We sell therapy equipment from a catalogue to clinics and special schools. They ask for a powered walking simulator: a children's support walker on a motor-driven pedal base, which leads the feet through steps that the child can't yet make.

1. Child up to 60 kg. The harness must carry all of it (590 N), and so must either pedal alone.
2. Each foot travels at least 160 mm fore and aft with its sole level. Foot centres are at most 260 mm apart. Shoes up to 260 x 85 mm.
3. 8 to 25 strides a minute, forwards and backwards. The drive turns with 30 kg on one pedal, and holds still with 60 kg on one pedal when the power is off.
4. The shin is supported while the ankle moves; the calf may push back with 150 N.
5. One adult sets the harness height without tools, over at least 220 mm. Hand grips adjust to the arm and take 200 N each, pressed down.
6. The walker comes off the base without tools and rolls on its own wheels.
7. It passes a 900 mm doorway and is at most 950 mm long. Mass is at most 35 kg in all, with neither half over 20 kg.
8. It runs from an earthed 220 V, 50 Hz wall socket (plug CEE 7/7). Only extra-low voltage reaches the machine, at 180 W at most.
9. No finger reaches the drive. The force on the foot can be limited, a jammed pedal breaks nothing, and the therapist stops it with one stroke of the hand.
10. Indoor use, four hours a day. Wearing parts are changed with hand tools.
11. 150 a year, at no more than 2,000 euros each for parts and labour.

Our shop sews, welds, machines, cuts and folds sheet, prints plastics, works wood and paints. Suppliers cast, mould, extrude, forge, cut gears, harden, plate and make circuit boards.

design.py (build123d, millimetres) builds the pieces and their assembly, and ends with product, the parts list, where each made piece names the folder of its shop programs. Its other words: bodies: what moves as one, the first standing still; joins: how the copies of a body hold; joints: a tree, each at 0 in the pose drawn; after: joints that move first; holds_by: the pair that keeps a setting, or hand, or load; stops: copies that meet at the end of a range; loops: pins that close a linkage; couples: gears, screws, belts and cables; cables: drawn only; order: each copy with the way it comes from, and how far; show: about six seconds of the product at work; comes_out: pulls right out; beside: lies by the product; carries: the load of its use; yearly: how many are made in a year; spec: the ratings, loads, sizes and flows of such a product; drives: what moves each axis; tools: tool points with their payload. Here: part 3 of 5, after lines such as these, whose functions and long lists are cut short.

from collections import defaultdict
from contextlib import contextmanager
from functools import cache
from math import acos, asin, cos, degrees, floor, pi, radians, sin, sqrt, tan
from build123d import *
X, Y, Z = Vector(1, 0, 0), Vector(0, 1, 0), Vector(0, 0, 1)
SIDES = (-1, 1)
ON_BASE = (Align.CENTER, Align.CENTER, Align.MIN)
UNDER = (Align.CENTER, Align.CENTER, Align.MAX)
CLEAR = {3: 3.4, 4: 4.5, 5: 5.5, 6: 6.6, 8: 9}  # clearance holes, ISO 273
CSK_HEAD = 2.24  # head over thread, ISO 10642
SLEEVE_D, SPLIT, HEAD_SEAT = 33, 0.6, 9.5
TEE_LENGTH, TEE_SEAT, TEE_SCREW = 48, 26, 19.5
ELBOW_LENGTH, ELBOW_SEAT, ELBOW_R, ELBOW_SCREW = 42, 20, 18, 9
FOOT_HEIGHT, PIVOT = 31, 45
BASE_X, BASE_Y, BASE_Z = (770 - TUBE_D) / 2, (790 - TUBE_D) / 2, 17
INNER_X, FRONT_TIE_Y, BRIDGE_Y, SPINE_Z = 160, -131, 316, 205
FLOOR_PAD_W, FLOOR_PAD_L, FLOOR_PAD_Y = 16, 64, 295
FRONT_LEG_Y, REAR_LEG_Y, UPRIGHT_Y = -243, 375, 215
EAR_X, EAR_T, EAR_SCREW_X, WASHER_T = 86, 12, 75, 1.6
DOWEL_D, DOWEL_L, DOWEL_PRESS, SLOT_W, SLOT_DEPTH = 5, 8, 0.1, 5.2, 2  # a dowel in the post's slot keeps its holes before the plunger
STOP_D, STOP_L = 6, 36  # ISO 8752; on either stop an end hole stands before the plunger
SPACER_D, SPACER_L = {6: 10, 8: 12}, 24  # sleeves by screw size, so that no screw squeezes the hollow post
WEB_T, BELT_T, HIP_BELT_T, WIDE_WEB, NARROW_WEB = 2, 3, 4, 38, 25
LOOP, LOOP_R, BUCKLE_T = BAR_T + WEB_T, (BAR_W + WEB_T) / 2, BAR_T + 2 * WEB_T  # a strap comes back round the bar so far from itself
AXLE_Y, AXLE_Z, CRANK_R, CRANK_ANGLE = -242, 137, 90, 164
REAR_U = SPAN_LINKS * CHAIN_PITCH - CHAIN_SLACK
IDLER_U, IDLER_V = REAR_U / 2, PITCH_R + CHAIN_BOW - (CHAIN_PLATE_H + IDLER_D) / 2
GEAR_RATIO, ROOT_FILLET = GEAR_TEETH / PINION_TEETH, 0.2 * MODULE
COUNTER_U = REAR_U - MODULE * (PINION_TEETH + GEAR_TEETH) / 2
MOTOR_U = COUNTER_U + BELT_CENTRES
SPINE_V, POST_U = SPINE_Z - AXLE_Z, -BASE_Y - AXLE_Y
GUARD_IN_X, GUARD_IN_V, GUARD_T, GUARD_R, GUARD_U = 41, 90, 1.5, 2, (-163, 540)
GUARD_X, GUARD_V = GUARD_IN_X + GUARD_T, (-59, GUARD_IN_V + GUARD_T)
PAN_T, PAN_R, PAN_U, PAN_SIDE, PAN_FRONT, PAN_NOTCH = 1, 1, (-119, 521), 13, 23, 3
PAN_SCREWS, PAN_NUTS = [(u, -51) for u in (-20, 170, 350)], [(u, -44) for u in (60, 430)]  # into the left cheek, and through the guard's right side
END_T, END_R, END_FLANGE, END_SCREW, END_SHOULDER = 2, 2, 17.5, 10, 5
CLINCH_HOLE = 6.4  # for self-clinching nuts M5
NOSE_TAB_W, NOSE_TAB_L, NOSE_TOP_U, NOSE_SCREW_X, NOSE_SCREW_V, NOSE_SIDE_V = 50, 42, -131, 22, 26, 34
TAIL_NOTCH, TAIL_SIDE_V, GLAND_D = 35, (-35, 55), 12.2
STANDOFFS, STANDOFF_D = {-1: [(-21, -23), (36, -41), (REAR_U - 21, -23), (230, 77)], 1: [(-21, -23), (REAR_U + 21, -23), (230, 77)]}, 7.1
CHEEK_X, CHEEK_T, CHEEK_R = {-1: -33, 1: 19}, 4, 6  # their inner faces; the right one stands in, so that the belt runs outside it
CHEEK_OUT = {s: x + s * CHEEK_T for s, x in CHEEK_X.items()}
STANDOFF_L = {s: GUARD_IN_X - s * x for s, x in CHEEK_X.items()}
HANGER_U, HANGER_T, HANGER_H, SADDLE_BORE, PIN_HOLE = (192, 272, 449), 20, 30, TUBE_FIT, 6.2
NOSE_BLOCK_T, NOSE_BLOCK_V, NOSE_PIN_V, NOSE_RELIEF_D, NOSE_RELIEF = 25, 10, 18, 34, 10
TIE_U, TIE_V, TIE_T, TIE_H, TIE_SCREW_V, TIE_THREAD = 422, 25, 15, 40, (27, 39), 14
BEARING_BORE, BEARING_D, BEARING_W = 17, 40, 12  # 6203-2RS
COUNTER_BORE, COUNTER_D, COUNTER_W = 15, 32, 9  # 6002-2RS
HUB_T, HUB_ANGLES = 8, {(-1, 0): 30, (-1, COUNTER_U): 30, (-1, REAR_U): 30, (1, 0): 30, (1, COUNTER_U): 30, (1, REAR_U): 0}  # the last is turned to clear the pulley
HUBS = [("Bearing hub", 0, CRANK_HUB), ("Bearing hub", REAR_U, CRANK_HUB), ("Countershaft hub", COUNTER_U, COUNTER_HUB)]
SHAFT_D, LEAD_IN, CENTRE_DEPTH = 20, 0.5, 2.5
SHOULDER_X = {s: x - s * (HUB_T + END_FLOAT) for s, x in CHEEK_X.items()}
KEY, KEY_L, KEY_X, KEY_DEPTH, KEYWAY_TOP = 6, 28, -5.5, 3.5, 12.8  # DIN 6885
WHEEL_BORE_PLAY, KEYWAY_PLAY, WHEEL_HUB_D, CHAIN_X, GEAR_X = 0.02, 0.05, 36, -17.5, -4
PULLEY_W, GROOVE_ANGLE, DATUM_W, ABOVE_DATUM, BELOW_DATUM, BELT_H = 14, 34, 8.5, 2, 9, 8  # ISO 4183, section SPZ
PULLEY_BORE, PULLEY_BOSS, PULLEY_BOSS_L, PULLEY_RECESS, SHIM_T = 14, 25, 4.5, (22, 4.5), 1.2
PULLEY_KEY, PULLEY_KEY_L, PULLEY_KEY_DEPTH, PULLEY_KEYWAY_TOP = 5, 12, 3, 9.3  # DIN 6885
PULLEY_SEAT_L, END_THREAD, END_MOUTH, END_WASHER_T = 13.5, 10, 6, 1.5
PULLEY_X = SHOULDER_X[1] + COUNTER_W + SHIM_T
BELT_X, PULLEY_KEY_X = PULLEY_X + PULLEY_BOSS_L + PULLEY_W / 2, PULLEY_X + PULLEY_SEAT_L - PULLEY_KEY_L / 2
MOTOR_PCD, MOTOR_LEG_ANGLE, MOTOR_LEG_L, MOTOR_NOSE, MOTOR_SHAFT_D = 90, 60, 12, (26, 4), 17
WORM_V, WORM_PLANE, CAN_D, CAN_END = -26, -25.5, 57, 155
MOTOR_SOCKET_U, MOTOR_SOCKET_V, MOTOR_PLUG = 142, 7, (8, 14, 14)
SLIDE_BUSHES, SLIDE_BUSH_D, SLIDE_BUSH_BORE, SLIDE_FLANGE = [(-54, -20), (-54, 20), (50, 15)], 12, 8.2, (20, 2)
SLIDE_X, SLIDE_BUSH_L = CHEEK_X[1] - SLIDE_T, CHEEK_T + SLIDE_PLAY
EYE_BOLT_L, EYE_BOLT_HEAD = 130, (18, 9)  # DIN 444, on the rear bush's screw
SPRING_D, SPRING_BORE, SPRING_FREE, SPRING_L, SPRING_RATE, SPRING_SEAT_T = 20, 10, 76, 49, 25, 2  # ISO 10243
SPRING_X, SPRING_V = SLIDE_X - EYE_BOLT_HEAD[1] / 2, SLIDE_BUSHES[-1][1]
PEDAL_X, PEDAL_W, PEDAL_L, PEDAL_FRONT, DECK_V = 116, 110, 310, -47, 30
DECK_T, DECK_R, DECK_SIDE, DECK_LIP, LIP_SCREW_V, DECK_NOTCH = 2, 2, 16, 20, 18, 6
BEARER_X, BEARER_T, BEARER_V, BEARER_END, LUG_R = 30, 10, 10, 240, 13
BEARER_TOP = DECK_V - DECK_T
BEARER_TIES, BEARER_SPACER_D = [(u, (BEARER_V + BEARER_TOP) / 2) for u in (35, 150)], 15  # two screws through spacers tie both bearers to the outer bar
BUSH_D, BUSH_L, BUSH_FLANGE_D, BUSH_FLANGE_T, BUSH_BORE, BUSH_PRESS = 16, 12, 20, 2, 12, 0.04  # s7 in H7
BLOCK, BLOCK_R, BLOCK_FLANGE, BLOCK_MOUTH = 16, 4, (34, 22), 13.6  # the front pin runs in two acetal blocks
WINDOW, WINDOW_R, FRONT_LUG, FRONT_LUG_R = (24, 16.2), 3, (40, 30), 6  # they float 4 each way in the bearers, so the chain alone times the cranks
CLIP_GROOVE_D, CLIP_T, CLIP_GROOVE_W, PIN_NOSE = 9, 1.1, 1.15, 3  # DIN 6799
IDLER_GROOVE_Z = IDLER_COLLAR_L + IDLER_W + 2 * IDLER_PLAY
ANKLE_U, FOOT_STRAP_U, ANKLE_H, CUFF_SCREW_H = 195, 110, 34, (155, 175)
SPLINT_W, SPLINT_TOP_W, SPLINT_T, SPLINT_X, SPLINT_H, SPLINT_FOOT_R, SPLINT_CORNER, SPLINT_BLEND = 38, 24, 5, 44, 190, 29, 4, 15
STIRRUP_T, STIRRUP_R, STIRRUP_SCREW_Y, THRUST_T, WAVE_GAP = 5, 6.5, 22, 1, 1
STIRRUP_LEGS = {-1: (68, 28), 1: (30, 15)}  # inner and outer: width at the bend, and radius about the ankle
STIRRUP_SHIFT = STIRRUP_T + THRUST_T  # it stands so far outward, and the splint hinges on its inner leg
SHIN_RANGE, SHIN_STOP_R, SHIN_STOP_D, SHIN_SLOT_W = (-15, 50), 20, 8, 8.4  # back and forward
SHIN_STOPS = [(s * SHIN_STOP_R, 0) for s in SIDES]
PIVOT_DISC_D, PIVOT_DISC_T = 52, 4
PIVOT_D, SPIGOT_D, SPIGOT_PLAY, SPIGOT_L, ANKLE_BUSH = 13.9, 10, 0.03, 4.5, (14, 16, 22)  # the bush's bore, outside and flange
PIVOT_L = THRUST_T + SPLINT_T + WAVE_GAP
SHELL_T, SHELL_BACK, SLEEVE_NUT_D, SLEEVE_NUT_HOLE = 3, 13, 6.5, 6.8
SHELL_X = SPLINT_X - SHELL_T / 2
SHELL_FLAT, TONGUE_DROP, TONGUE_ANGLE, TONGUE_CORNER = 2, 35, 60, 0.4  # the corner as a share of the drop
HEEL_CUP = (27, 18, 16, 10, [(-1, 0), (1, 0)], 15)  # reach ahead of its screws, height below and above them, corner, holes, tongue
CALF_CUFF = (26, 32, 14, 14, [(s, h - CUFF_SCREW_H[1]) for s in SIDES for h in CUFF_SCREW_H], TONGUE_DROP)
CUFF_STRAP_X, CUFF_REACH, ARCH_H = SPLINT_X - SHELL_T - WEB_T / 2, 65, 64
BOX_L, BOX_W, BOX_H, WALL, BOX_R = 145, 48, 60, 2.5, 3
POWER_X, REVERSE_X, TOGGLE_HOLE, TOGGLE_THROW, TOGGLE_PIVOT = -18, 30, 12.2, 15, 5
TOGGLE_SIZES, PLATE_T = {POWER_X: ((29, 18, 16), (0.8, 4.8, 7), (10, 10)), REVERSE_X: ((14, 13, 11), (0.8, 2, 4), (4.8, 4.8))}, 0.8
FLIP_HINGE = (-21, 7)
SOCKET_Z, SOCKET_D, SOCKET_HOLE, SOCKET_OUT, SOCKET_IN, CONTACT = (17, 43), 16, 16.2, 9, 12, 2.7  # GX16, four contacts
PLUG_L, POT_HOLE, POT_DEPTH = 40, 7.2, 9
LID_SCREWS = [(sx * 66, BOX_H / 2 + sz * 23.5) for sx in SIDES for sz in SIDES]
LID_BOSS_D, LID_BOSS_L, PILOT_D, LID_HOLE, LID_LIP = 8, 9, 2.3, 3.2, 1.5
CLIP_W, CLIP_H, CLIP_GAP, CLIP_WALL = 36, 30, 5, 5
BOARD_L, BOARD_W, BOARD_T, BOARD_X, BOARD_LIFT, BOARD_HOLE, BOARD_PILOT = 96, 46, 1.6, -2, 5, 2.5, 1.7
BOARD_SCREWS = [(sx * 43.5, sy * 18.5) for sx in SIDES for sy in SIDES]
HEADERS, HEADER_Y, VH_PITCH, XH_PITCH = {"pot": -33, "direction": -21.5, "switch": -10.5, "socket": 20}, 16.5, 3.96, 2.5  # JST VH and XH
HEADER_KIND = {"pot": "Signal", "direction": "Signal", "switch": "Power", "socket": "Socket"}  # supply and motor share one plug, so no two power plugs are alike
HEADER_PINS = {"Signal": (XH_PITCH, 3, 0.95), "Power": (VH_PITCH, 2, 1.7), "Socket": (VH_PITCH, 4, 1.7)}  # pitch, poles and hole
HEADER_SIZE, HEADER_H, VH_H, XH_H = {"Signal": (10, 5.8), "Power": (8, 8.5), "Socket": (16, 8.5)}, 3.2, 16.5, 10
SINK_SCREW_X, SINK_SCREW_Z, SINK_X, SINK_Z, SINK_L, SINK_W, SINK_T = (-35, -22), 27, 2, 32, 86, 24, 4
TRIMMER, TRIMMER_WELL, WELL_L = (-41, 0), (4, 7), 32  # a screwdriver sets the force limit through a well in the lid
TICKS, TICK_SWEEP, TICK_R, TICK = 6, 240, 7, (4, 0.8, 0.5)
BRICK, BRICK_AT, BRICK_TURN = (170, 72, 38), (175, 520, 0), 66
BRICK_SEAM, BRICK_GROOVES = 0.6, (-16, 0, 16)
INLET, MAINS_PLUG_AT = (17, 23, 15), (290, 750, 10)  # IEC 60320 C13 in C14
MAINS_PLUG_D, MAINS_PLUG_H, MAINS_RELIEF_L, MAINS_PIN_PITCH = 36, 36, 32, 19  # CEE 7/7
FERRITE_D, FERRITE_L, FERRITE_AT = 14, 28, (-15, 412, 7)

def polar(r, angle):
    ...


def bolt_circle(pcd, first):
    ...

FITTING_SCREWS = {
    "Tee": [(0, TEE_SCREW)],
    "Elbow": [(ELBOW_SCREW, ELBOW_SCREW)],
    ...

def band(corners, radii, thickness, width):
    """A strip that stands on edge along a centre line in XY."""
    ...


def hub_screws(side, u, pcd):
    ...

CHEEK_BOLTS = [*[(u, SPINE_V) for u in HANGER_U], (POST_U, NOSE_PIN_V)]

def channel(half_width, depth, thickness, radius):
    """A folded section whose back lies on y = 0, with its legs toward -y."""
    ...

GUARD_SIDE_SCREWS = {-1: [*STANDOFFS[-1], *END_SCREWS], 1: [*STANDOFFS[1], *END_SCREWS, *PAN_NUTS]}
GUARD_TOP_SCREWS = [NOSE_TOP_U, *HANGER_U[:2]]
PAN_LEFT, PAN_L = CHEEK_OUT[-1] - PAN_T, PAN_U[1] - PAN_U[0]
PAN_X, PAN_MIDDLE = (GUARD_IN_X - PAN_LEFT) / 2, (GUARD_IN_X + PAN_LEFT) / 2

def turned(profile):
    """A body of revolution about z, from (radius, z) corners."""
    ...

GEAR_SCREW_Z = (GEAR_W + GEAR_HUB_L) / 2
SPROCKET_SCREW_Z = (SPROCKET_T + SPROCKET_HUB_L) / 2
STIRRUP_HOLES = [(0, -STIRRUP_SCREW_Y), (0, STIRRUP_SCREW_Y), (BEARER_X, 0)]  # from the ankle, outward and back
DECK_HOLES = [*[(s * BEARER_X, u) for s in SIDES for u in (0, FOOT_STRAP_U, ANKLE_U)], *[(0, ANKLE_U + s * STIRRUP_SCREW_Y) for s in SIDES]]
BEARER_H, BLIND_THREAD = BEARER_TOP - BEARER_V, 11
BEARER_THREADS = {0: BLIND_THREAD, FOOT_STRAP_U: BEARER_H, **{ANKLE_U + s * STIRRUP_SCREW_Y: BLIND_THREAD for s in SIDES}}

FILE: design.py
BAR_THREADS = {0: BEARER_H, FOOT_STRAP_U: BEARER_H, ANKLE_U: BEARER_H}


def make_pedal_deck():
    """A tray with its top on z = 0 and its corners notched for folding."""
    middle = PEDAL_FRONT + PEDAL_L / 2
    with BuildPart() as deck:
        extrude(Plane((0, middle, 0), x_dir=X, z_dir=-Y) * channel(PEDAL_W / 2, DECK_SIDE, DECK_T, DECK_R), amount=PEDAL_L / 2 - DECK_NOTCH, both=True)
        extrude(Plane((0, middle, 0), x_dir=Y, z_dir=X) * channel(PEDAL_L / 2, DECK_LIP, DECK_T, DECK_R), amount=PEDAL_W / 2 - DECK_NOTCH, both=True)
        with Locations(*DECK_HOLES):
            Hole(CLEAR[5] / 2)
        with Locations(*[Plane((s * BEARER_X, PEDAL_FRONT, LIP_SCREW_V - DECK_V), z_dir=-Y) for s in SIDES]):
            Hole(CLEAR[5] / 2, 2 * DECK_T)
    return deck.part


def bearer_outline(lugs):
    front = PEDAL_FRONT + DECK_T
    with BuildSketch() as outline:
        Polygon((front, BEARER_V), (BEARER_END, BEARER_V), (BEARER_END, BEARER_TOP), (front + 3, BEARER_TOP), (front, BEARER_TOP - 3), align=None)
        if lugs:
            with Locations((0, -FRONT_LUG[1] / 2)):
                RectangleRounded(FRONT_LUG[0], FRONT_LUG[1] + BEARER_V, FRONT_LUG_R, align=(Align.CENTER, Align.MIN))
            with Locations((REAR_U, 0)):
                Circle(LUG_R)
                Rectangle(2 * LUG_R, BEARER_V, align=(Align.CENTER, Align.MIN))
            fillet([v for v in outline.vertices() if abs(v.Y - BEARER_V) < 0.01 and front + 1 < v.X < BEARER_END - 1], 5)
            RectangleRounded(*WINDOW, WINDOW_R, mode=Mode.SUBTRACT)
    return outline.sketch


def deck_bar(lugs, threads, tie_hole):
    with BuildPart() as bar:
        extrude(bearer_outline(lugs), amount=BEARER_T / 2, both=True)
        if lugs:
            with Locations((REAR_U, 0)):
                Hole(BUSH_D / 2)
        with Locations(*BEARER_TIES):
            Hole(tie_hole / 2)
        for u, depth in threads.items():
            with Locations(Plane((u, BEARER_TOP, 0), z_dir=Y)):
                Hole(2.5, depth)
        with Locations(Plane((PEDAL_FRONT + DECK_T, LIP_SCREW_V, 0), z_dir=-X)):
            Hole(2.5, BLIND_THREAD)
    return bar.part


def make_bearer():
    return deck_bar(True, BEARER_THREADS, PIN_HOLE)


def make_outer_bar():
    return deck_bar(False, BAR_THREADS, 6)


def make_bush():
    with BuildPart() as bush:
        Cylinder((BUSH_D + BUSH_PRESS) / 2, BUSH_L - BUSH_FLANGE_T, align=UNDER)
        Cylinder(BUSH_FLANGE_D / 2, BUSH_FLANGE_T, align=ON_BASE)
        Hole(BUSH_BORE / 2)
        chamfer(bush.edges().group_by(Axis.Z)[0], 0.3)
        chamfer(bush.edges().group_by(Axis.Z)[-1].sort_by(SortBy.RADIUS)[0], 0.8)
    return bush.part


def make_slide_block():
    with BuildPart() as block:
        with BuildSketch():
            RectangleRounded(BLOCK, BLOCK, BLOCK_R)
        extrude(amount=-BEARER_T)
        with BuildSketch():
            RectangleRounded(*BLOCK_FLANGE, BLOCK_R)
        extrude(amount=BUSH_FLANGE_T)
        with Locations((0, 0, BUSH_FLANGE_T)):
            CounterSinkHole(BUSH_BORE / 2, BLOCK_MOUTH / 2, counter_sink_angle=90)
    return block.part


STIRRUP_SCREWS = [(x - STIRRUP_SHIFT, y) for x, y in STIRRUP_HOLES]


def stirrup_sole():
    """Seen from above: it narrows from the screws in the middle to the outer leg's bend."""
    inner, outer = [width / 2 for width, _ in STIRRUP_LEGS.values()]
    side = [(-SPLINT_X - STIRRUP_T, inner), (0, inner), (SPLINT_X - STIRRUP_R, outer), (SPLINT_X + STIRRUP_T, outer)]
    with BuildSketch() as outline:
        Polygon(*[(x, -y) for x, y in side], *reversed(side), align=None)
    return outline.sketch


def stirrup_leg(width, radius):
    """Seen from the side: it leaves its bend at full width, and runs into an arc about the ankle."""
    root = Vector(width / 2, STIRRUP_R + STIRRUP_T - ANKLE_H)
    x, y = polar(radius, degrees(acos(radius / root.length) + asin(root.Y / root.length)))
    with BuildSketch() as outline:
        with BuildLine():
            Polyline((-x, ANKLE_H + y), (-root.X, ANKLE_H + root.Y), (-root.X, 0), (root.X, 0), (root.X, ANKLE_H + root.Y), (x, ANKLE_H + y))
            ThreePointArc((x, ANKLE_H + y), (0, ANKLE_H + radius), (-x, ANKLE_H + y))
        make_face()
    return outline.sketch


def make_stirrup():
    """It lies under the heel, and carries the heel cup and, on its inner leg at -x, the ankle's pivot."""
    with BuildPart(mode=Mode.PRIVATE) as legs:
        extrude(Plane.YZ.offset(SPLINT_X - STIRRUP_R) * stirrup_leg(*STIRRUP_LEGS[-1]), amount=3 * SPLINT_X, dir=-X)
        extrude(Plane.YZ.offset(SPLINT_X - STIRRUP_R) * stirrup_leg(*STIRRUP_LEGS[1]), amount=SPLINT_X, dir=X)
    with BuildPart() as stirrup:
        extrude(Plane(origin=(0, 0, 0), x_dir=X, z_dir=Y) * channel(SPLINT_X + STIRRUP_T, 2 * ANKLE_H, STIRRUP_T, STIRRUP_R), amount=SPLINT_X, both=True)
        extrude(stirrup_sole(), amount=2 * ANKLE_H, dir=Z, mode=Mode.INTERSECT)
        add(legs.part, mode=Mode.INTERSECT)
        for s, d in ((-1, SPIGOT_D), (1, CLEAR[5])):
            with Locations(Plane((s * SPLINT_X, 0, ANKLE_H), z_dir=X * -s)):
                Hole(d / 2, STIRRUP_T)
        with Locations(*[(x, y, STIRRUP_T) for x, y in STIRRUP_SCREWS], *[Plane((-SPLINT_X, y, ANKLE_H), z_dir=X) for y, _ in SHIN_STOPS]):
            CounterSinkHole(CLEAR[5] / 2, 5 * CSK_HEAD / 2, STIRRUP_T, counter_sink_angle=90)
    return stirrup.part


def splint_outline():
    """About the ankle's pivot, with the heel at +x."""
    shank, play = [(SPLINT_W / 2, 0), (SPLINT_TOP_W / 2, SPLINT_H - ANKLE_H)], degrees((SHIN_SLOT_W - SHIN_STOP_D) / 2 / SHIN_STOP_R)
    with BuildSketch() as outline:
        Polygon(*shank, *[(-x, y) for x, y in reversed(shank)], align=None)
        fillet(outline.vertices().group_by(Axis.Y)[-1], SPLINT_CORNER)
        Circle(SPLINT_FOOT_R)
        fillet([v for v in outline.vertices() if 1 < v.Y < SPLINT_FOOT_R], SPLINT_BLEND)
        for stop in (0, 180):
            with BuildLine(mode=Mode.PRIVATE) as slot:
                CenterArc((0, 0), SHIN_STOP_R, stop - SHIN_RANGE[1] + play, SHIN_RANGE[1] - SHIN_RANGE[0] - 2 * play)
            SlotArc(slot.edge(), SHIN_SLOT_W, mode=Mode.SUBTRACT)
    return outline.sketch


def make_splint():
    """A bar inside the shin, which carries the calf cuff and leans with the leg."""
    with BuildPart() as splint:
        extrude(splint_outline(), amount=SPLINT_T, dir=Z)
        Hole(ANKLE_BUSH[1] / 2)
        with Locations(*[(0, h - ANKLE_H) for h in CUFF_SCREW_H]):
            Hole(SLEEVE_NUT_HOLE / 2)
    return splint.part


def make_ankle_pivot():
    """A disc, a journal and a spigot. Two screws hold it on the stops, so the splint cannot turn it; the screw in its middle seats flush in its own thread."""
    with BuildPart() as pivot:
        Cylinder((SPIGOT_D - SPIGOT_PLAY) / 2, PIVOT_L + SPIGOT_L, align=UNDER)
        chamfer(pivot.edges().group_by(Axis.Z)[0], LEAD_IN)
        Cylinder(PIVOT_D / 2, PIVOT_L, align=UNDER)
        chamfer(pivot.edges().filter_by_position(Axis.Z, -PIVOT_L - 0.1, -PIVOT_L + 0.1).sort_by(SortBy.RADIUS)[-1], 0.3)
        Cylinder(PIVOT_DISC_D / 2, PIVOT_DISC_T, align=ON_BASE)
        with Locations((0, 0, PIVOT_DISC_T)):
            CounterSinkHole(2.5, 5 * CSK_HEAD / 2, counter_sink_angle=90)
        with Locations(*SHIN_STOPS):
            Hole(2.5)
    return pivot.part


def make_ankle_bush():
    bore, outside, flange = ANKLE_BUSH
    with BuildPart() as bush:
        Cylinder((outside + BUSH_PRESS) / 2, SPLINT_T, align=UNDER)
        Cylinder(flange / 2, THRUST_T, align=ON_BASE)
        Hole(bore / 2)
        chamfer(bush.edges().group_by(Axis.Z)[0].sort_by(SortBy.RADIUS)[-1], 0.3)
    return bush.part


def shell_band(reach, below, above):
    back = SHELL_BACK + SHELL_X
    return [(-SHELL_X, -reach), (-SHELL_X, back), (SHELL_X, back), (SHELL_X, -reach)], [SHELL_X - SHELL_FLAT] * 2, SHELL_T, below + above


def shell(reach, below, above, corner, holes, tongue):
    """A plastic U, open to the front, about the line of its screws; a tongue hangs down at the back."""
    with BuildPart() as part:
        with Locations((0, 0, (above - below - tongue) / 2)):
            add(band(*shell_band(reach, below + tongue, above)))
        if tongue:
            centre = Vector(SHELL_FLAT, SHELL_BACK + SHELL_FLAT)
            side = [centre, centre + Vector(polar(2 * SHELL_X, 90 - TONGUE_ANGLE)), Vector(2 * SHELL_X, -2 * reach)]
            with BuildSketch(Plane.XY.offset(-below)):
                Polygon(*[(-p.X, p.Y) for p in side], *[(p.X, p.Y) for p in reversed(side)], align=None)
            extrude(amount=tongue, dir=-Z, mode=Mode.SUBTRACT)
            fillet([e for e in part.edges().group_by(Axis.Z)[0] if abs(e.length - SHELL_T) < 0.01 and abs(e.center().X) > 2 * SHELL_FLAT], TONGUE_CORNER * tongue)
        fillet([e for e in part.edges().filter_by(Axis.X) if e.center().Y < 0], corner)
        with Locations(*[Plane((s * SPLINT_X, 0, h), z_dir=X * s) for s, h in holes]):
            Hole(SLEEVE_NUT_HOLE / 2, 2 * SHELL_T)
    return part.part


def make_heel_cup():
    return shell(*HEEL_CUP)


def make_calf_cuff():
    return shell(*CALF_CUFF)


def make_sleeve_nut():
    with BuildPart() as nut:
        Cylinder(6, 1.5, align=ON_BASE)
        fillet(nut.edges().sort_by(Axis.Z)[-1], 1)
        Cylinder(SLEEVE_NUT_D / 2, SHELL_T + WEB_T - 0.5, align=UNDER)
        Hole(2.5)
    return nut.part


# ---------------------------------------------------------------- Control box

NEAR_WALL, LID_FACE = WALL - BOX_W / 2, BOX_W / 2 - WALL

def make_case():
    with BuildPart() as case:
        with BuildSketch(Plane.XZ.offset(-LID_FACE)):
            RectangleRounded(BOX_L, BOX_H, BOX_R, align=(Align.CENTER, Align.MIN))
        extrude(amount=BOX_W - WALL)
        fillet(case.edges().group_by(Axis.Y)[0], 1.5)
        with BuildSketch(Plane.XZ.offset(-LID_FACE)):
            with Locations((0, BOX_H / 2)):
                RectangleRounded(BOX_L - 2 * WALL, BOX_H - 2 * WALL, 1)
        extrude(amount=BOX_W - 2 * WALL, mode=Mode.SUBTRACT)
        with Locations(*[Plane((x, LID_FACE, z), z_dir=Y) for x, z in LID_SCREWS]):
            Box(LID_BOSS_D + 1, LID_BOSS_D + 1, LID_BOSS_L, align=UNDER)
            Hole(PILOT_D / 2, LID_BOSS_L)
        with Locations(*[Plane((BOARD_X + x, NEAR_WALL + BOARD_LIFT, BOX_H / 2 - y), z_dir=Y) for x, y in BOARD_SCREWS]):
            Cylinder(3.5, BOARD_LIFT, align=UNDER)
            Hole(BOARD_PILOT / 2, BOARD_LIFT + 0.8)
        with Locations((POWER_X, 0, BOX_H), (REVERSE_X, 0, BOX_H)):
            Hole(TOGGLE_HOLE / 2, 2 * WALL)
        with Locations(*[Plane((BOX_L / 2, 0, z), z_dir=X) for z in SOCKET_Z]):
            Hole(SOCKET_HOLE / 2, 2 * WALL)
        with Locations(Plane((-BOX_L / 2, 0, BOX_H / 2), z_dir=-X)):
            Hole(POT_HOLE / 2, 2 * WALL)
        with Locations(*[Plane((x, -BOX_W / 2, SINK_SCREW_Z), z_dir=-Y) for x in SINK_SCREW_X]):
            Hole(CLEAR[3] / 2, 2 * WALL)
    return case.part


def make_lid():
    """Its inner face on z = 0, with a lip that enters the case and a clip to hang it by."""
    with BuildPart() as lid:
        with BuildSketch():
            RectangleRounded(BOX_L, BOX_H, BOX_R)
        extrude(amount=WALL)
        fillet(lid.edges().group_by(Axis.Z)[-1], 1.5)
        with BuildSketch():
            RectangleRounded(BOX_L - 2 * WALL - 0.6, BOX_H - 2 * WALL - 0.6, 1)
            Rectangle(BOX_L - 2 * WALL - 4, BOX_H - 2 * WALL - 4, mode=Mode.SUBTRACT)
            with Locations(*[(x, z - BOX_H / 2) for x, z in LID_SCREWS]):
                Rectangle(LID_BOSS_D + 2, LID_BOSS_D + 2, mode=Mode.SUBTRACT)
        extrude(amount=-LID_LIP)
        with BuildSketch(Plane.YZ) as clip:
            top, out = CLIP_H / 2, WALL + CLIP_GAP
            Polygon((-top, out), (top - CLIP_WALL, out), (top - CLIP_WALL, WALL), (top, WALL), (top, out + CLIP_WALL), (-top, out + CLIP_WALL), align=None)
            fillet([v for v in clip.vertices() if v.Y > WALL + 1], 2)
        extrude(amount=CLIP_W / 2, both=True)
        with Locations(*[(x, z - BOX_H / 2) for x, z in LID_SCREWS]):
            Hole(LID_HOLE / 2)
        with Locations((-BOARD_X - TRIMMER[0], -TRIMMER[1], WALL)):
            Cylinder(TRIMMER_WELL[1] / 2, WALL + WELL_L, align=UNDER)
            Hole(TRIMMER_WELL[0] / 2, WALL + WELL_L)
            with PolarLocations(TICK_R, TICKS, 90 - TICK_SWEEP / 2, TICK_SWEEP, endpoint=True):
                Box(*TICK, align=UNDER, mode=Mode.SUBTRACT)
    return lid.part


def make_speed_board():
    with BuildPart() as board:
        Box(BOARD_L, BOARD_W, BOARD_T, align=ON_BASE)
        with Locations(*BOARD_SCREWS):
            Hole(BOARD_HOLE / 2)
        for name, x in HEADERS.items():
            pitch, poles, hole = HEADER_PINS[HEADER_KIND[name]]
            with Locations((x, HEADER_Y)), GridLocations(pitch, 0, poles, 1):
                Hole(hole / 2)
    return board.part


SINK_HOLES = [(x - SINK_X, SINK_Z - SINK_SCREW_Z) for x in SINK_SCREW_X]


def make_heat_spreader():
    with BuildPart() as sink:
        with BuildSketch():
            RectangleRounded(SINK_L, SINK_W, 2)
        extrude(amount=SINK_T)
        with Locations(*SINK_HOLES):
            Hole(1.5)
    return sink.part


def make_thermal_pad():
    with BuildPart() as pad:
        with BuildSketch():
            RectangleRounded(SINK_L, SINK_W, 2)
        extrude(amount=BOARD_LIFT - SINK_T)
    return pad.part


def header(size, pins):
    pitch, poles, hole = pins
    with BuildPart() as part:
        Box(*size, HEADER_H, align=ON_BASE)
        with GridLocations(pitch, 0, poles, 1):
            Cylinder(hole / 2 - 0.1, 2 * BOARD_T, align=UNDER)
        with Locations((0, size[1] / 2, 0)):
            Box(size[0] - 3, 1.5, HEADER_H + 5, align=(Align.CENTER, Align.MAX, Align.MIN))
    return part.part


def housing(shroud, size, height):
    with BuildPart() as part:
        with Locations((0, 0, HEADER_H)):
            Box(*size, height - HEADER_H, align=ON_BASE)
        add(shroud, mode=Mode.SUBTRACT)
    return part.part


def make_power_header():
    return header(HEADER_SIZE["Power"], HEADER_PINS["Power"])


def make_power_plug():
    return housing(make_power_header(), HEADER_SIZE["Power"], VH_H)


def make_socket_header():
    return header(HEADER_SIZE["Socket"], HEADER_PINS["Socket"])


def make_socket_plug():
    return housing(make_socket_header(), HEADER_SIZE["Socket"], VH_H)


def make_signal_header():
    return header(HEADER_SIZE["Signal"], HEADER_PINS["Signal"])


def make_signal_plug():
    return housing(make_signal_header(), HEADER_SIZE["Signal"], XH_H)


def make_toggle(body, lug, spacing):
    """The panel's outer face is z = 0."""
    with BuildPart() as toggle:
        with Locations((0, 0, -WALL)):
            Box(*body, align=UNDER)
            Cylinder(6, WALL + 9, align=ON_BASE)
        with Locations((0, 0, -WALL - body[2])), GridLocations(*spacing, 3, 2):
            Box(*lug, align=UNDER)
        with Locations((0, 0, TOGGLE_PIVOT)):
            Sphere(3.55, mode=Mode.SUBTRACT)
            Cone(2.4, 4.2, 4.5, align=ON_BASE, mode=Mode.SUBTRACT)
    return toggle.part


def make_toggle_lever():
    with BuildPart() as lever:
        Sphere(3.5)
        Cone(1.8, 2.7, 20, align=ON_BASE)
        fillet(lever.edges().sort_by(Axis.Z)[-1], 2)
    return lever.part


def thin_nut(d, flats, height):
    with BuildPart() as nut:
        with BuildSketch():
            RegularPolygon(flats / 2, 6, major_radius=False)
            Circle(d / 2, mode=Mode.SUBTRACT)
        extrude(amount=height)
    return nut.part


def make_toggle_nut():
    return thin_nut(12, 14, 2.5)


def make_legend_plate():
    with BuildPart() as plate:
        with BuildSketch():
            Circle(11)
            RectangleRounded(15, 32, 2)
            Circle(TOGGLE_HOLE / 2, mode=Mode.SUBTRACT)
        extrude(amount=PLATE_T)
    return plate.part


def make_flip_base():
    with BuildPart() as base:
        with BuildSketch():
            with Locations((-5, 0)):
                RectangleRounded(40, 17, 2)
            Circle(TOGGLE_HOLE / 2, mode=Mode.SUBTRACT)
        extrude(amount=PLATE_T)
        with Locations((FLIP_HINGE[0], 0, 0)):
            Box(5, 14.8, FLIP_HINGE[1] + 2.5, align=ON_BASE)
        with Locations(Plane.XZ.shift_origin((FLIP_HINGE[0], 0, FLIP_HINGE[1]))):
            Cylinder(1.2, 18)
    return base.part


def make_flip_guard():
    with BuildPart() as guard:
        with BuildSketch(Plane.XZ):
            Polygon((-22, 2), (15, 2), (15, 26), (20, 28), (19, 31), (0, 28), (-22, 13), (-25, 9), (-25, 5), align=None)
            with Locations(FLIP_HINGE):
                Circle(1.25, mode=Mode.SUBTRACT)
        extrude(amount=9, both=True)
        with BuildSketch(Plane.XZ):
            Polygon((-26, 1), (13.5, 1), (13.5, 27.5), (3.5, 26.5), (-21, 11.8), (-26, 11.8), align=None)
        extrude(amount=7.5, both=True, mode=Mode.SUBTRACT)
    return guard.part


def make_potentiometer():
    with BuildPart() as pot:
        with Locations((0, 0, -WALL)):
            Cylinder(8.5, POT_DEPTH, align=UNDER)
            Cylinder(3.5, 7, align=ON_BASE)
            with Locations((0, -8, 0)):
                Box(15, 12, 4, align=UNDER)
        with Locations((0, 0, 4.5)):
            Hole(2.55, 12)
    return pot.part


def make_pot_shaft():
    with BuildPart() as shaft:
        with Locations((0, 0, 4.6)):
            Cylinder(2.5, 12, align=UNDER)
            Cylinder(3, 10, align=ON_BASE)
    return shaft.part


def make_pot_nut():
    return thin_nut(7, 10, 2)


def make_speed_knob():
    with BuildPart() as knob:
        Cone(10.5, 9, 15, align=ON_BASE)
        chamfer(knob.edges().sort_by(Axis.Z)[-1], 1)
        with Locations((0, 0, 4)), PolarLocations(10.6, 12):
            Cylinder(1.3, 12, align=ON_BASE, mode=Mode.SUBTRACT)
        Cylinder(7, 4.5, align=ON_BASE, mode=Mode.SUBTRACT)
        Cylinder(3, 13.6, align=ON_BASE, mode=Mode.SUBTRACT)
    return knob.part


def make_socket():
    with BuildPart() as socket:
        with Locations((0, 0, -WALL)):
            Cylinder(SOCKET_D / 2, WALL + SOCKET_OUT, align=ON_BASE)
            Cylinder(9.5, 2, align=UNDER)
            Cylinder(6.5, SOCKET_IN - 5, align=UNDER)
        with Locations((0, 0, SOCKET_OUT)):
            Hole(6.5, SOCKET_OUT)
            with Locations((0, 6.5, 0)):
                Box(2, 2, SOCKET_OUT, align=UNDER)
        with Locations((0, 0, -WALL - SOCKET_IN)), GridLocations(2 * CONTACT, 2 * CONTACT, 2, 2):
            Cylinder(1.1, WALL + SOCKET_IN + 7, align=ON_BASE)
    return socket.part


def make_socket_nut():
    return thin_nut(SOCKET_D, 19, 3)


def make_lead_plug():
    """The insert enters the socket past its key, and the ring screws onto the socket's thread."""
    with BuildPart() as plug:
        add(turned([(0, 0.2), (6.4, 0.2), (6.4, SOCKET_OUT), (SOCKET_D / 2, SOCKET_OUT), (SOCKET_D / 2, 4), (9.2, 4), (9.2, 13), (7.5, 14), (7.5, 29), (5.5, 32), (5.5, PLUG_L), (0, PLUG_L)]))
        with Locations((0, 6, 0)):
            Box(2.2, 1.4, SOCKET_OUT, align=ON_BASE, mode=Mode.SUBTRACT)
        with GridLocations(2 * CONTACT, 2 * CONTACT, 2, 2):
            Cylinder(1.15, 8, align=ON_BASE, mode=Mode.SUBTRACT)
        for radius, start, length in ((9.3, 5, 7), (7.6, 17, 10)):  # knurls on ring and body
            with Locations((0, 0, start)), PolarLocations(radius, 20):
                Box(0.7, 0.7, length, rotation=(0, 0, 45), align=ON_BASE, mode=Mode.SUBTRACT)
        with Locations((0, 0, PLUG_L - 3.5)):  # the cable clamp and its two screws
            Box(17, 4, 5)
            with GridLocations(13, 0, 2, 1):
                Cylinder(1.9, 7, rotation=(90, 0, 0))
    return plug.part


def make_power_brick():
    with BuildPart() as brick:
        Box(*BRICK, align=ON_BASE)
        fillet(brick.edges(), 4)
        with BuildSketch(Plane.XY.offset(BRICK[2] / 4)):
            Rectangle(*BRICK[:2])
            RectangleRounded(BRICK[0] - 2 * BRICK_SEAM, BRICK[1] - 2 * BRICK_SEAM, 4 - BRICK_SEAM, mode=Mode.SUBTRACT)
        extrude(amount=BRICK_SEAM, mode=Mode.SUBTRACT)
        with Locations(*[(0, y, BRICK[2]) for y in BRICK_GROOVES]):
            Box(BRICK[0] - 30, 2, 2 * BRICK_SEAM, mode=Mode.SUBTRACT)
        with Locations((BRICK[0] / 2, 0, BRICK[2] / 2)):
            add(make_cord_connector(), mode=Mode.SUBTRACT)
    return brick.part


def make_ferrite():
    with BuildPart() as bead:
        Cylinder(FERRITE_D / 2, FERRITE_L)
        chamfer(bead.edges().filter_by(GeomType.CIRCLE), 3)
        Hole(2.2)
    return bead.part


def make_cord_connector():
    """Its nose reaches from x = 0 into the brick's inlet."""
    with BuildPart() as connector:
        Box(*INLET, align=(Align.MAX, Align.CENTER, Align.CENTER))
        chamfer(connector.edges().filter_by(Axis.X).group_by(Axis.Z)[-1], 4)
        Box(2 * INLET[0], INLET[1] + 4, INLET[2] + 5, align=(Align.MIN, Align.CENTER, Align.CENTER))
        fillet(connector.edges().group_by(Axis.X)[-1], 4)
    return connector.part


def make_mains_plug():
    """Right-angled, lying on its back; the cord enters its ribbed relief at the origin, along x."""
    with BuildPart() as plug:
        with Locations((MAINS_RELIEF_L + MAINS_PLUG_D / 2, 0, -MAINS_PLUG_AT[2])):
            Cylinder(MAINS_PLUG_D / 2, MAINS_PLUG_H, align=ON_BASE)
            fillet(plug.edges().sort_by(Axis.Z)[0], 5)
            with Locations(*[(0, s * MAINS_PIN_PITCH / 2, MAINS_PLUG_H) for s in SIDES]):
                Cylinder(2.4, 19, align=ON_BASE)
        with Locations(Plane.YZ):
            Cone(4.5, 7.5, MAINS_RELIEF_L + 6, align=ON_BASE)
        for k in range(4):
            with Locations(Plane.YZ.offset(3 + 5 * k)):
                Cylinder(5.8 + 0.4 * k, 2.5)
    return plug.part


# ---------------------------------------------------------------- Standard parts


SCREWS = {
    "Fitting screw": ("ISO4762", 6, 20),
    "Hub screw": ("ISO7380", 5, 12),
    "Small hub screw": ("ISO10642", 4, 12),
    "Hanger screw": ("ISO7380", 6, 70),
    "Tie screw": ("ISO7380", 6, 16),
    "Short button screw": ("ISO7380", 6, 12),
    "Pan screw": ("ISO7380", 4, 6),
    "Slide screw": ("ISO7380", 8, 25),
    "Eye bolt screw": ("ISO7380", 8, 30),
    "Pulley screw": ("ISO7380", 5, 10),
    "Bearer screw": ("ISO7380", 6, 70),
    "Set screw": ("ISO4026", 4, 6),
    "Deck screw": ("ISO7380", 5, 10),
    "Guard screw": ("ISO7380", 5, 8),
    "Short guard screw": ("ISO7380", 5, 6),
    "Splint screw": ("ISO10642", 5, 16),
    "Crank screw": ("ISO4762", 6, 25),
    "Ankle screw": ("ISO10642", 5, 20),
    "Caster screw": ("ISO7380", 6, 20),
    "Guide screw": ("ISO4762", 6, 55),
    "Headrest screw": ("ISO7380", 6, 60),
    "Pad screw": ("ISO4762", 6, 20),
    "Yoke screw": ("ISO7380", 6, 16),
    "Spreader screw": ("ISO7380", 3, 6),
    "Board screw": ("TAPPING", 2.2, 6.5),
    "Lid screw": ("TAPPING", 2.9, 9.5),
}


def screw(standard, d, length):
    """The face that bears, or the top of a countersunk or set screw, is z = 0, and the shank points to -z."""
    r = d / 2
    if standard == "ISO4762":
        head_r, height = {6: (5, 6)}[d]
        head = [(head_r, 0), (head_r, 0.9 * height), (0.9 * head_r, height)]
    elif standard == "ISO7380":
        head_r, height = {3: (2.85, 1.65), 4: (3.8, 2.2), 5: (4.75, 2.75), 6: (5.25, 3.3), 8: (7, 4.4)}[d]
        head = [(head_r, 0), (head_r, 0.15 * height), (0.78 * head_r, 0.62 * height), (0.5 * head_r, height)]
    elif standard == "TAPPING":
        height = 0.83 * d
        head = [(0.95 * d, 0), (0.95 * d, 0.58 * height), (0.63 * d, height)]
    else:
        height, head = 0, [(CSK_HEAD * r, 0)] if standard == "ISO10642" else []
    neck = r - CSK_HEAD * r if standard == "ISO10642" else 0
    with BuildPart() as part:
        add(turned([(0, -length), (0.8 * r, -length), (r, 0.2 * r - length), (r, neck), *head, (0, height)]))
        with BuildSketch(Plane.XY.offset(height)):
            RegularPolygon({"ISO4762": 0.42, "ISO4026": 0.25}.get(standard, 0.31) * d, 6, major_radius=False)
        extrude(amount=-0.4 * d, mode=Mode.SUBTRACT)
    return part.part


def make_idler_screw():
    with BuildPart() as part:
        add(screw("ISO7380", 6, 12))
        add(ring(13.6, 6, 1.2))
    return part.part


def ring(outside, bore, height):
    with BuildPart() as part:
        Cylinder(outside / 2, height, align=ON_BASE)
        Hole(bore / 2)
    return part.part


def make_bearing_inner():
    return ring(24.4, BEARING_BORE, BEARING_W)


def make_bearing_outer():
    return ring(BEARING_D, 24.8, BEARING_W)


def make_small_bearing_inner():
    return ring(20.4, COUNTER_BORE, COUNTER_W)


def make_small_bearing_outer():
    return ring(COUNTER_D, 20.8, COUNTER_W)


def make_standoff():
    return ring(STANDOFF_D, 5, STANDOFF_L[-1])


def make_long_standoff():
    return ring(STANDOFF_D, 5, STANDOFF_L[1])


def make_clinch_nut():
    return turned([(2.5, -0.9), (CLINCH_HOLE / 2, -0.9), (CLINCH_HOLE / 2, 0), (4.35, 0), (4.35, 2), (2.5, 2)])


def make_bearer_spacer():
    return ring(BEARER_SPACER_D, 6.4, BEARER_X - BEARER_T)


def make_shin_stop():
    return ring(SHIN_STOP_D, 5.3, PIVOT_L)


def make_headrest_spacer():
    return ring(SPACER_D[6], 6.4, SPACER_L)


def make_eye_spacer():
    return ring(SPACER_D[8], 8.4, SPACER_L)


def make_stop_pin():
    with BuildPart() as pin:
        Cylinder(STOP_D / 2, STOP_L)
        chamfer(pin.edges().filter_by(GeomType.CIRCLE), LEAD_IN)
        Hole(1.8)
        Box(STOP_D, 0.4, STOP_L, align=(Align.MIN, Align.CENTER, Align.CENTER), mode=Mode.SUBTRACT)
    return pin.part


def make_dowel():
    with BuildPart() as pin:
        Cylinder(DOWEL_D / 2, DOWEL_L, align=ON_BASE)
        chamfer(pin.edges().filter_by(GeomType.CIRCLE), 0.4)
    return pin.part


def make_large_washer():
    return ring(18, 6.4, WASHER_T)


def make_shim_ring():
    return ring(20, PULLEY_BORE + 0.1, SHIM_T)


def make_pulley_washer():
    return ring(20, 5.3, END_WASHER_T)


def make_spring_seat():
    return ring(24, 8.4, SPRING_SEAT_T)


def make_wave_washer():
    # Its waves are drawn as a ring of the fitted height
    return ring(22, 16.5, WAVE_GAP)


def make_strap_washer():
    return ring(15, 5.3, 1.2)


def make_eye_nut():
    return thin_nut(8, 13, 9.2)


def make_hanger_nut():
    return thin_nut(6, 10, 7)


def make_gland_nut():
    return thin_nut(12, 18, 6)


def make_e_clip():
    with BuildPart() as clip:
        add(ring(18.5, CLIP_GROOVE_D, CLIP_T))
        Box(10, 7.6, 4, align=(Align.MIN, Align.CENTER, Align.CENTER), mode=Mode.SUBTRACT)
    return clip.part


def make_gland():
    with BuildPart() as gland:
        add(turned([(3, -8), (6, -8), (6, 5.5), (8.3, 5.5), (8.3, 17), (6, 22), (3, 22)]))
        add(thin_nut(12, 15, 3.5))
    return gland.part


# ---------------------------------------------------------------- Where each copy stands, and the order of assembly

AT, BODIES, JOINS, ORDER = defaultdict(list), defaultdict(list, frame=[]), [], []
OPEN = [(ORDER, "frame")]


def frame(origin, z, x=None):
    return Location(Plane(origin, x_dir=x, z_dir=z))


def place(piece, where, body=None):
    AT[piece].append(where)
    name = f"{piece}-{len(AT[piece])}"
    BODIES[body or OPEN[-1][1]].append(name)
    return name


def step(copies, way=None, travel=40, **words):
    """way: where they come from, or a list of moves from their place outward."""
    if isinstance(way, list):
        words["path"] = [tuple(move) for move in way]
    elif way is not None:
        words.update({"from": tuple(way.normalized()), "travel": travel})
    OPEN[-1][0].append({"put": copies, **words})


def put(piece, where, way=None, travel=40, body=None, **words):
    name = place(piece, where, body)
    step([name], way, travel, **words)
    return name


def drive_in(piece, origin, out, travel=35, body=None):
    return put(piece, frame(origin, out), out, travel, body)


def join(kind, one, *others):
    JOINS.extend([one, other, kind] for other in others)


@contextmanager
def group(name, way, travel=40, body=None, **words):
    steps = []
    OPEN.append((steps, body or OPEN[-1][1]))
    yield
    OPEN.pop()
    OPEN[-1][0].append({"group": name, "steps": steps})
    step([f"@{name}"], way, travel, **words)


def tube(piece, start, along, rib, body=None):
    return place(piece, frame(start, along, rib), body)


def fitting(kind, origin, x, z, grips, lay=None, knob=False, body=None, way=None, cap_way=None, lay_way=None):
    """The tapped half goes on, the new tube is laid in it, and the cap is screwed down. Gives both halves."""
    where, out = frame(origin, z, x), x.cross(z)
    first = put(f"{kind} body", where, way or -out, 25, body)
    if lay:
        step([lay], lay_way or out)
    cap = put(f"{kind} cap", where, cap_way or out, 25, body)
    for along_x, along_z in FITTING_SCREWS[kind]:
        drive_in("Docking knob" if knob else "Fitting screw", origin + x * along_x + z * along_z + out * HEAD_SEAT, out, 30, body)
    for part in (first, cap):
        join("clamp", part, *grips)
    return first, cap


def tee_at(origin, branch, out, grips, **how):
    return fitting("Tee", origin, branch.cross(out), branch, grips, **how)


def corner_at(kind, origin, a, b, out, grips, **how):
    a, b = (a, b) if a.cross(b).dot(out) > 0 else (b, a)
    return fitting(kind, origin, a, b, grips, **how)


def swivel(on, pivot, stem, out, toward, held, first, side, way=None):
    """A foot on one tube, a tongue that turns in it, and a fork on the slanting tube, with its cap toward side."""
    axis = stem.cross(toward).normalized()
    axis *= 1 if axis.dot(side) > 0 else -1
    tongue = place("Swivel tongue", frame(pivot, stem, axis.cross(stem)))
    foot = ("Swivel foot", pivot - stem * PIVOT, stem.cross(out), stem, [on, tongue])
    fork = ("Swivel fork", pivot, toward.cross(axis), toward, [held, tongue])
    if first:
        fitting(*foot, lay=tongue, way=way)
        return axis, fitting(*fork, lay=held)
    fork_halves = fitting(*fork, lay=tongue)
    fitting(*foot)
    return axis, fork_halves


def sided(point, s):
    return Vector(s * point.X, point.Y, point.Z)


def drive(x, u, v):
    return Vector(x, AXLE_Y + u, AXLE_Z + v)


def heading(angle):
    return Vector(0, *polar(1, angle))


def on_floor(x, y):
    return Vector(x, y, BASE_Z)


# ---- Floor frame
end_tubes = {s: tube("End tube", on_floor(ELBOW_SEAT - BASE_X, s * BASE_Y), X, Z) for s in SIDES}
side_tubes = {s: tube("Side tube", on_floor(s * BASE_X, ELBOW_SEAT - BASE_Y), Y, Z) for s in SIDES}
inner_rails = {s: tube("Inner rail", on_floor(s * INNER_X, TEE_SEAT - BASE_Y), Y, Z) for s in SIDES}
ties = {(s, y): tube("Tie", on_floor(s * (INNER_X + TEE_SEAT), y), X * s, Z) for s in SIDES for y in (FRONT_TIE_Y, UPRIGHT_Y)}
bridge = tube("Bridge", (ELBOW_SEAT - INNER_X, BRIDGE_Y, SPINE_Z), X, Z)
step([end_tubes[-1]])
for end in SIDES:
    for s in SIDES:
        new = side_tubes[s] if end < 0 else end_tubes[1] if s < 0 else None
        corner_at("Elbow", on_floor(s * BASE_X, end * BASE_Y), X * -s, Y * -end, Z, [end_tubes[end], side_tubes[s]], lay=new)
for s in SIDES:
    for end in SIDES:
        tee_at(on_floor(s * INNER_X, end * BASE_Y), Y * -end, Z, [end_tubes[end], inner_rails[s]], lay=inner_rails[s] if end < 0 else None)
    for y in (FRONT_TIE_Y, UPRIGHT_Y):
        tee_at(on_floor(s * BASE_X, y), X * -s, Z, [side_tubes[s], ties[s, y]], lay=ties[s, y])
        tee_at(on_floor(s * INNER_X, y), X * s, Z, [inner_rails[s], ties[s, y]])
    bridge_post = tube("Bridge post", on_floor(s * INNER_X, BRIDGE_Y) + Z * TEE_SEAT, Z, X)
    tee_at(on_floor(s * INNER_X, BRIDGE_Y), Z, X * s, [inner_rails[s], bridge_post], lay=bridge_post)
    corner_at("Elbow", Vector(s * INNER_X, BRIDGE_Y, SPINE_Z), X * -s, -Z, -Y, [bridge_post, bridge], lay=bridge if s < 0 else None)
    for y in (-FLOOR_PAD_Y, FLOOR_PAD_Y):
        join("glue", put("Floor pad", frame(on_floor(s * BASE_X, y), -Y, X), -Z, 10), side_tubes[s])
    join("glue", put("Floor pad", frame(on_floor(s * INNER_X, FLOOR_PAD_Y - 20), -Y, X), -Z, 10), inner_rails[s])
join("glue", put("Floor pad", frame(on_floor(0, -BASE_Y), X, Y), -Z, 10), end_tubes[-1])

# ---- Drive unit: its screws, the set screws, the pedal pins and all screws of the pedals and ankles go in with medium threadlocker, for it turns both ways
SHAFTS = {"front crank": 0, "crank": REAR_U}
KEY_WAY = heading(CRANK_ANGLE)
PINION_WAY = heading(180 + GEAR_RATIO * (180 - CRANK_ANGLE))
MOTOR_SOCKET = drive(SLIDE_X + WORM_PLANE, MOTOR_U + MOTOR_SOCKET_U, MOTOR_SOCKET_V)
IDLERS = {-1: "lower idler", 1: "upper idler"}


@contextmanager
def on_body(body):
    OPEN.append((OPEN[-1][0], body))
    yield
    OPEN.pop()


def build_cheek(s):
    plate = put("Cheek" if s < 0 else "Right cheek", frame(drive(min(CHEEK_X[s], CHEEK_OUT[s]), 0, 0), X, Y))
    for u, v in STANDOFFS[s]:
        join("press", put("Standoff" if s < 0 else "Long standoff", frame(drive(CHEEK_X[s], u, v), X * s), X * -s, 30), plate)
    for piece, u, (*_, pcd, size, _, _) in HUBS:
        put(piece, frame(drive(CHEEK_X[s], u, 0), X * s, heading(HUB_ANGLES[s, u])), X * -s, 15)
        for at in hub_screws(s, u, pcd):
            drive_in("Hub screw" if size == 5 else "Small hub screw", drive(CHEEK_OUT[s], *at), X * s)


def screw_tie(s):
    for v in TIE_SCREW_V:
        drive_in("Tie screw", drive(CHEEK_OUT[s], TIE_U, v), X * s)


def build_idler(s):
    foot = drive(CHEEK_X[-1], IDLER_U, s * IDLER_V)
    drive_in("Idler pin", foot, X)
    drive_in("Idler", drive(CHAIN_X, IDLER_U, s * IDLER_V), X, body=IDLERS[s])
    put("E-clip", frame(foot + X * IDLER_GROOVE_Z, X, Y), -Y, 20)
    drive_in("Idler screw", foot - X * CHEEK_T, -X)


def key_on(piece, x, u, key_top, screw_z, way):
    put(piece, frame(drive(x, u, 0), X, KEY_WAY), way, 80)
    drive_in("Set screw", drive(x + screw_z, u, 0) + KEY_WAY * (key_top + 6), KEY_WAY, 50)


def press_bearings(kind, shaft, u):
    for s in SIDES:
        seat = frame(drive(SHOULDER_X[s], u, 0), X * s)
        rings = [place(f"{kind} inner ring", seat), place(f"{kind} outer ring", seat, "frame")]
        step(rings, X * s, 55)
        join("press", shaft, rings[0])


def build_crankshaft(u):
    shaft, key_top = put("Crankshaft", frame(drive(0, u, 0), X, KEY_WAY)), SHAFT_D / 2 - KEY_DEPTH + KEY
    put("Shaft key", frame(drive(KEY_X, u, 0) + KEY_WAY * (SHAFT_D / 2 - KEY_DEPTH), X, KEY_WAY), KEY_WAY, 15)
    key_on("Sprocket", CHAIN_X, u, key_top, SPROCKET_SCREW_Z, -X)
    if u == REAR_U:
        key_on("Crank gear", GEAR_X, u, key_top, GEAR_SCREW_Z, X)
    press_bearings("Bearing", shaft, u)


def fit_pulley(piece, u, key_way):
    floor_x = BELT_X + PULLEY_W / 2 - PULLEY_RECESS[1]
    put("Pulley key", frame(drive(PULLEY_KEY_X, u, 0) + key_way * (PULLEY_BORE / 2 - PULLEY_KEY_DEPTH), X, key_way), X, 20)
    put(piece, frame(drive(BELT_X, u, 0), -X, key_way), X)
    drive_in("Pulley washer", drive(floor_x, u, 0), X, 15)
    drive_in("Pulley screw", drive(floor_x + END_WASHER_T, u, 0), X)


def bolt_bush(du, v, size, nut_x):
    drive_in("Slide bush", drive(CHEEK_X[1] + SLIDE_BUSH_L, MOTOR_U + du, v), X, 15)
    drive_in(size, drive(CHEEK_X[1] + SLIDE_BUSH_L + SLIDE_FLANGE[1], MOTOR_U + du, v), X)
    put("Slide nut", frame(drive(nut_x, MOTOR_U + du, v), -X, Y), [X * -23, Z * (90 if v > 0 else -60)])


with group("drive unit", Z, 260):
    spine = tube("Spine", (0, ELBOW_SEAT - BASE_Y, SPINE_Z), Y, X)
    front_post = tube("Front post", on_floor(0, -BASE_Y) + Z * TEE_SEAT, Z, X)
    step([spine])
    corner_at("Elbow", Vector(0, -BASE_Y, SPINE_Z), Y, -Z, X, [spine, front_post], lay=front_post)
    for u in HANGER_U:
        put("Hanger", frame(drive(0, u, SPINE_V), -Y, X), Z)
    put("Nose block", frame(drive(0, POST_U, NOSE_BLOCK_V), Z, -X), -Y)
    with group("left cheek", -X):
        build_cheek(-1)
        for s in SIDES:
            build_idler(s)
    for u, v in CHEEK_BOLTS:
        drive_in("Hanger screw", drive(CHEEK_OUT[-1], u, v), -X, 80)
    put("Cross tie", frame(drive(0, TIE_U, 0), Z, X), X, 80)
    screw_tie(-1)
    put("Eye bolt", frame(drive(SPRING_X, MOTOR_U + SLIDE_BUSHES[-1][0], SPRING_V), -Y, X), -Y, EYE_BOLT_L)
    with group("front shaft", X, 100, "front crank"):
        build_crankshaft(0)
    with group("geared shafts", X, 100, "crank"):
        build_crankshaft(REAR_U)
        with group("countershaft", -Y, 30, "countershaft"):
            press_bearings("Small bearing", put("Countershaft", frame(drive(0, COUNTER_U, 0), X, PINION_WAY)), COUNTER_U)
    put("Chain", frame(drive(CHAIN_X, 0, 0), X, Y), in_place="wound")  # closed by its connecting link, clip inward, with the idlers slid together
    with group("right cheek", X, 110):
        build_cheek(1)
        with group("gearmotor on its slide", -X, 80):
            motor_face = frame(drive(SLIDE_X, MOTOR_U, 0), X, Y)
            step([place("Gearmotor", motor_face), place("Gearmotor shaft", motor_face, "motor")])
            put("Motor slide", motor_face, X)
            for du, dv in bolt_circle(MOTOR_PCD, MOTOR_LEG_ANGLE):
                drive_in("Short button screw", drive(CHEEK_X[1], MOTOR_U + du, dv), X)
        for du, v in SLIDE_BUSHES[:-1]:
            bolt_bush(du, v, "Slide screw", SLIDE_X)
    for u, v in CHEEK_BOLTS:
        put("Hanger nut", frame(drive(CHEEK_OUT[1], u, v), X, Y), X, 20)
    screw_tie(1)
    bolt_bush(*SLIDE_BUSHES[-1], "Eye bolt screw", SLIDE_X - EYE_BOLT_HEAD[1])
    with on_body("countershaft"):
        drive_in("Shim ring", drive(PULLEY_X - SHIM_T, COUNTER_U, 0), X, 20)
        fit_pulley("Crank pulley", COUNTER_U, PINION_WAY)
    with on_body("motor"):
        fit_pulley("Motor pulley", MOTOR_U, Y)
    put("V-belt", frame(drive(BELT_X, COUNTER_U, 0), X, Y), in_place="wound")  # passed over the open ends of the shafts, with the slide forward
    seat = drive(SPRING_X, TIE_U + TIE_T / 2, SPRING_V)
    for piece, length in (("Spring seat", SPRING_SEAT_T), ("Belt spring", SPRING_L), ("Spring seat", SPRING_SEAT_T), ("Slide nut", 0)):
        put(piece, frame(seat, Y, Z), Y, 100)  # the nut is run down until the spring has its fitted length
        seat += Y * length
    join("snap", put("Motor plug", frame(MOTOR_SOCKET, Z, Y), Z, 10), "Gearmotor-1")

tee_at(on_floor(0, -BASE_Y), Z, -Y, [end_tubes[-1], front_post])
tee_at(Vector(0, BRIDGE_Y, SPINE_Z), -Y, Z, [bridge, spine])
for s in SIDES:
    corner_at("Short brace", on_floor(0, -BASE_Y), X * s, Z, -Y, [end_tubes[-1], front_post])


# ---- Guard
def clinch(plate, u, heights):
    for s in SIDES:
        for v in heights:
            join("press", drive_in("Clinch nut", drive(s * (GUARD_IN_X - END_T), u, v), X * -s, 10), plate)


with group("pan", [Z * -(PAN_FRONT + 2), Y * 720]):
    pan = put("Pan", Location(drive(PAN_MIDDLE, 0, GUARD_V[0])))
    join("press", pan, *[drive_in("Clinch nut", drive(GUARD_IN_X - PAN_T, u, v), -X, 10) for u, v in PAN_NUTS])
for u, v in PAN_SCREWS:
    drive_in("Pan screw", drive(PAN_LEFT, u, v), -X, 15)
with group("nose", -Y, 60):
    nose = put("Nose plate", frame(drive(0, GUARD_U[0], 0), Z, -X))
    clinch(nose, GUARD_U[0] + END_SCREW, [NOSE_SIDE_V])
    join("press", drive_in("Clinch nut", drive(0, NOSE_TOP_U, GUARD_IN_V - END_T), -Z, 10), nose)
for s in SIDES:
    drive_in("Deck screw", drive(s * NOSE_SCREW_X, GUARD_U[0], NOSE_SCREW_V), -Y)
put("Guard side", Location(drive(0, 0, 0)), -X)
put("Guard", Location(drive(0, 0, 0)), Z, 170)
with group("tail", [Z * -62, Y * 40]):
    clinch(put("Tail plate", Location(drive(0, GUARD_U[1], 0))), GUARD_U[1] - END_SCREW, TAIL_SIDE_V)
    drive_in("Gland", drive(0, GUARD_U[1], WORM_V), Y)
    drive_in("Gland nut", drive(0, GUARD_U[1] - END_T, WORM_V), -Y)
for u in GUARD_TOP_SCREWS:
    drive_in("Guard screw" if u in HANGER_U else "Short guard screw", drive(0, u, GUARD_V[1]), Z)

for s in SIDES:
    for u, v in GUARD_SIDE_SCREWS[s]:
        drive_in("Guard screw" if (u, v) in STANDOFFS[s] else "Short guard screw", drive(s * GUARD_X, u, v), X * s)

# ---- Cranks and pedals
PEDALS = {-1: "left pedal", 1: "right pedal"}
SHINS, ANKLES, SHIN_STOP_COPIES = {-1: "left shin", 1: "right shin"}, {}, {}
PINS = {(s, u): drive(s * PEDAL_X, u, 0) + KEY_WAY * (s * CRANK_R) for s in SIDES for u in SHAFTS.values()}


def strap_pair(piece, origin, up, along, buckle_at):
    """Two like halves, each drawn tight round a bar of the buckle."""
    buckle_copy = put("Small buckle", frame(buckle_at, up, along), up.cross(along), 15)
    join("tie", buckle_copy, *[put(piece, frame(origin, up * s, along * s), in_place="threaded") for s in SIDES])


def strapped_shell(piece, centre):
    put(piece, Location(centre), Y, 80)
    strap_pair("Cuff strap", centre, Z, X, centre - Y * (CUFF_REACH + LOOP / 2))


def sleeve_nuts(centre):
    for t in SIDES:
        drive_in("Sleeve nut", centre + X * (t * (CUFF_STRAP_X - WEB_T / 2)), X * -t, 15)


def build_bearers(s):
    """From the outer bar inward: spacers, the middle bearer, spacers, the inner bearer, and two screws through all."""
    origin, out = PINS[s, 0], X * s
    put("Outer bar", frame(origin + out * BEARER_X, X, Y))
    for x, facing in ((0, out), (-BEARER_X, -out)):
        for u, v in BEARER_TIES:
            drive_in("Bearer spacer", origin + out * (x + BEARER_X - BEARER_T / 2) + Vector(0, u, v), -out, 15)
        with group(f"{PEDALS[s]} {'inner' if x else 'middle'} bearer", -out):
            bearer, face = put("Bearer", frame(origin + out * x, X, Y)), out * x + facing * (BEARER_T / 2)
            join("press", drive_in("Bush", PINS[s, REAR_U] + face, facing, 15), bearer)
            put("Slide block", frame(origin + face, facing, Y), facing, 15)
    for u, v in BEARER_TIES:
        drive_in("Bearer screw", origin - out * (BEARER_X + BEARER_T / 2) + Vector(0, u, v), -out, 80)
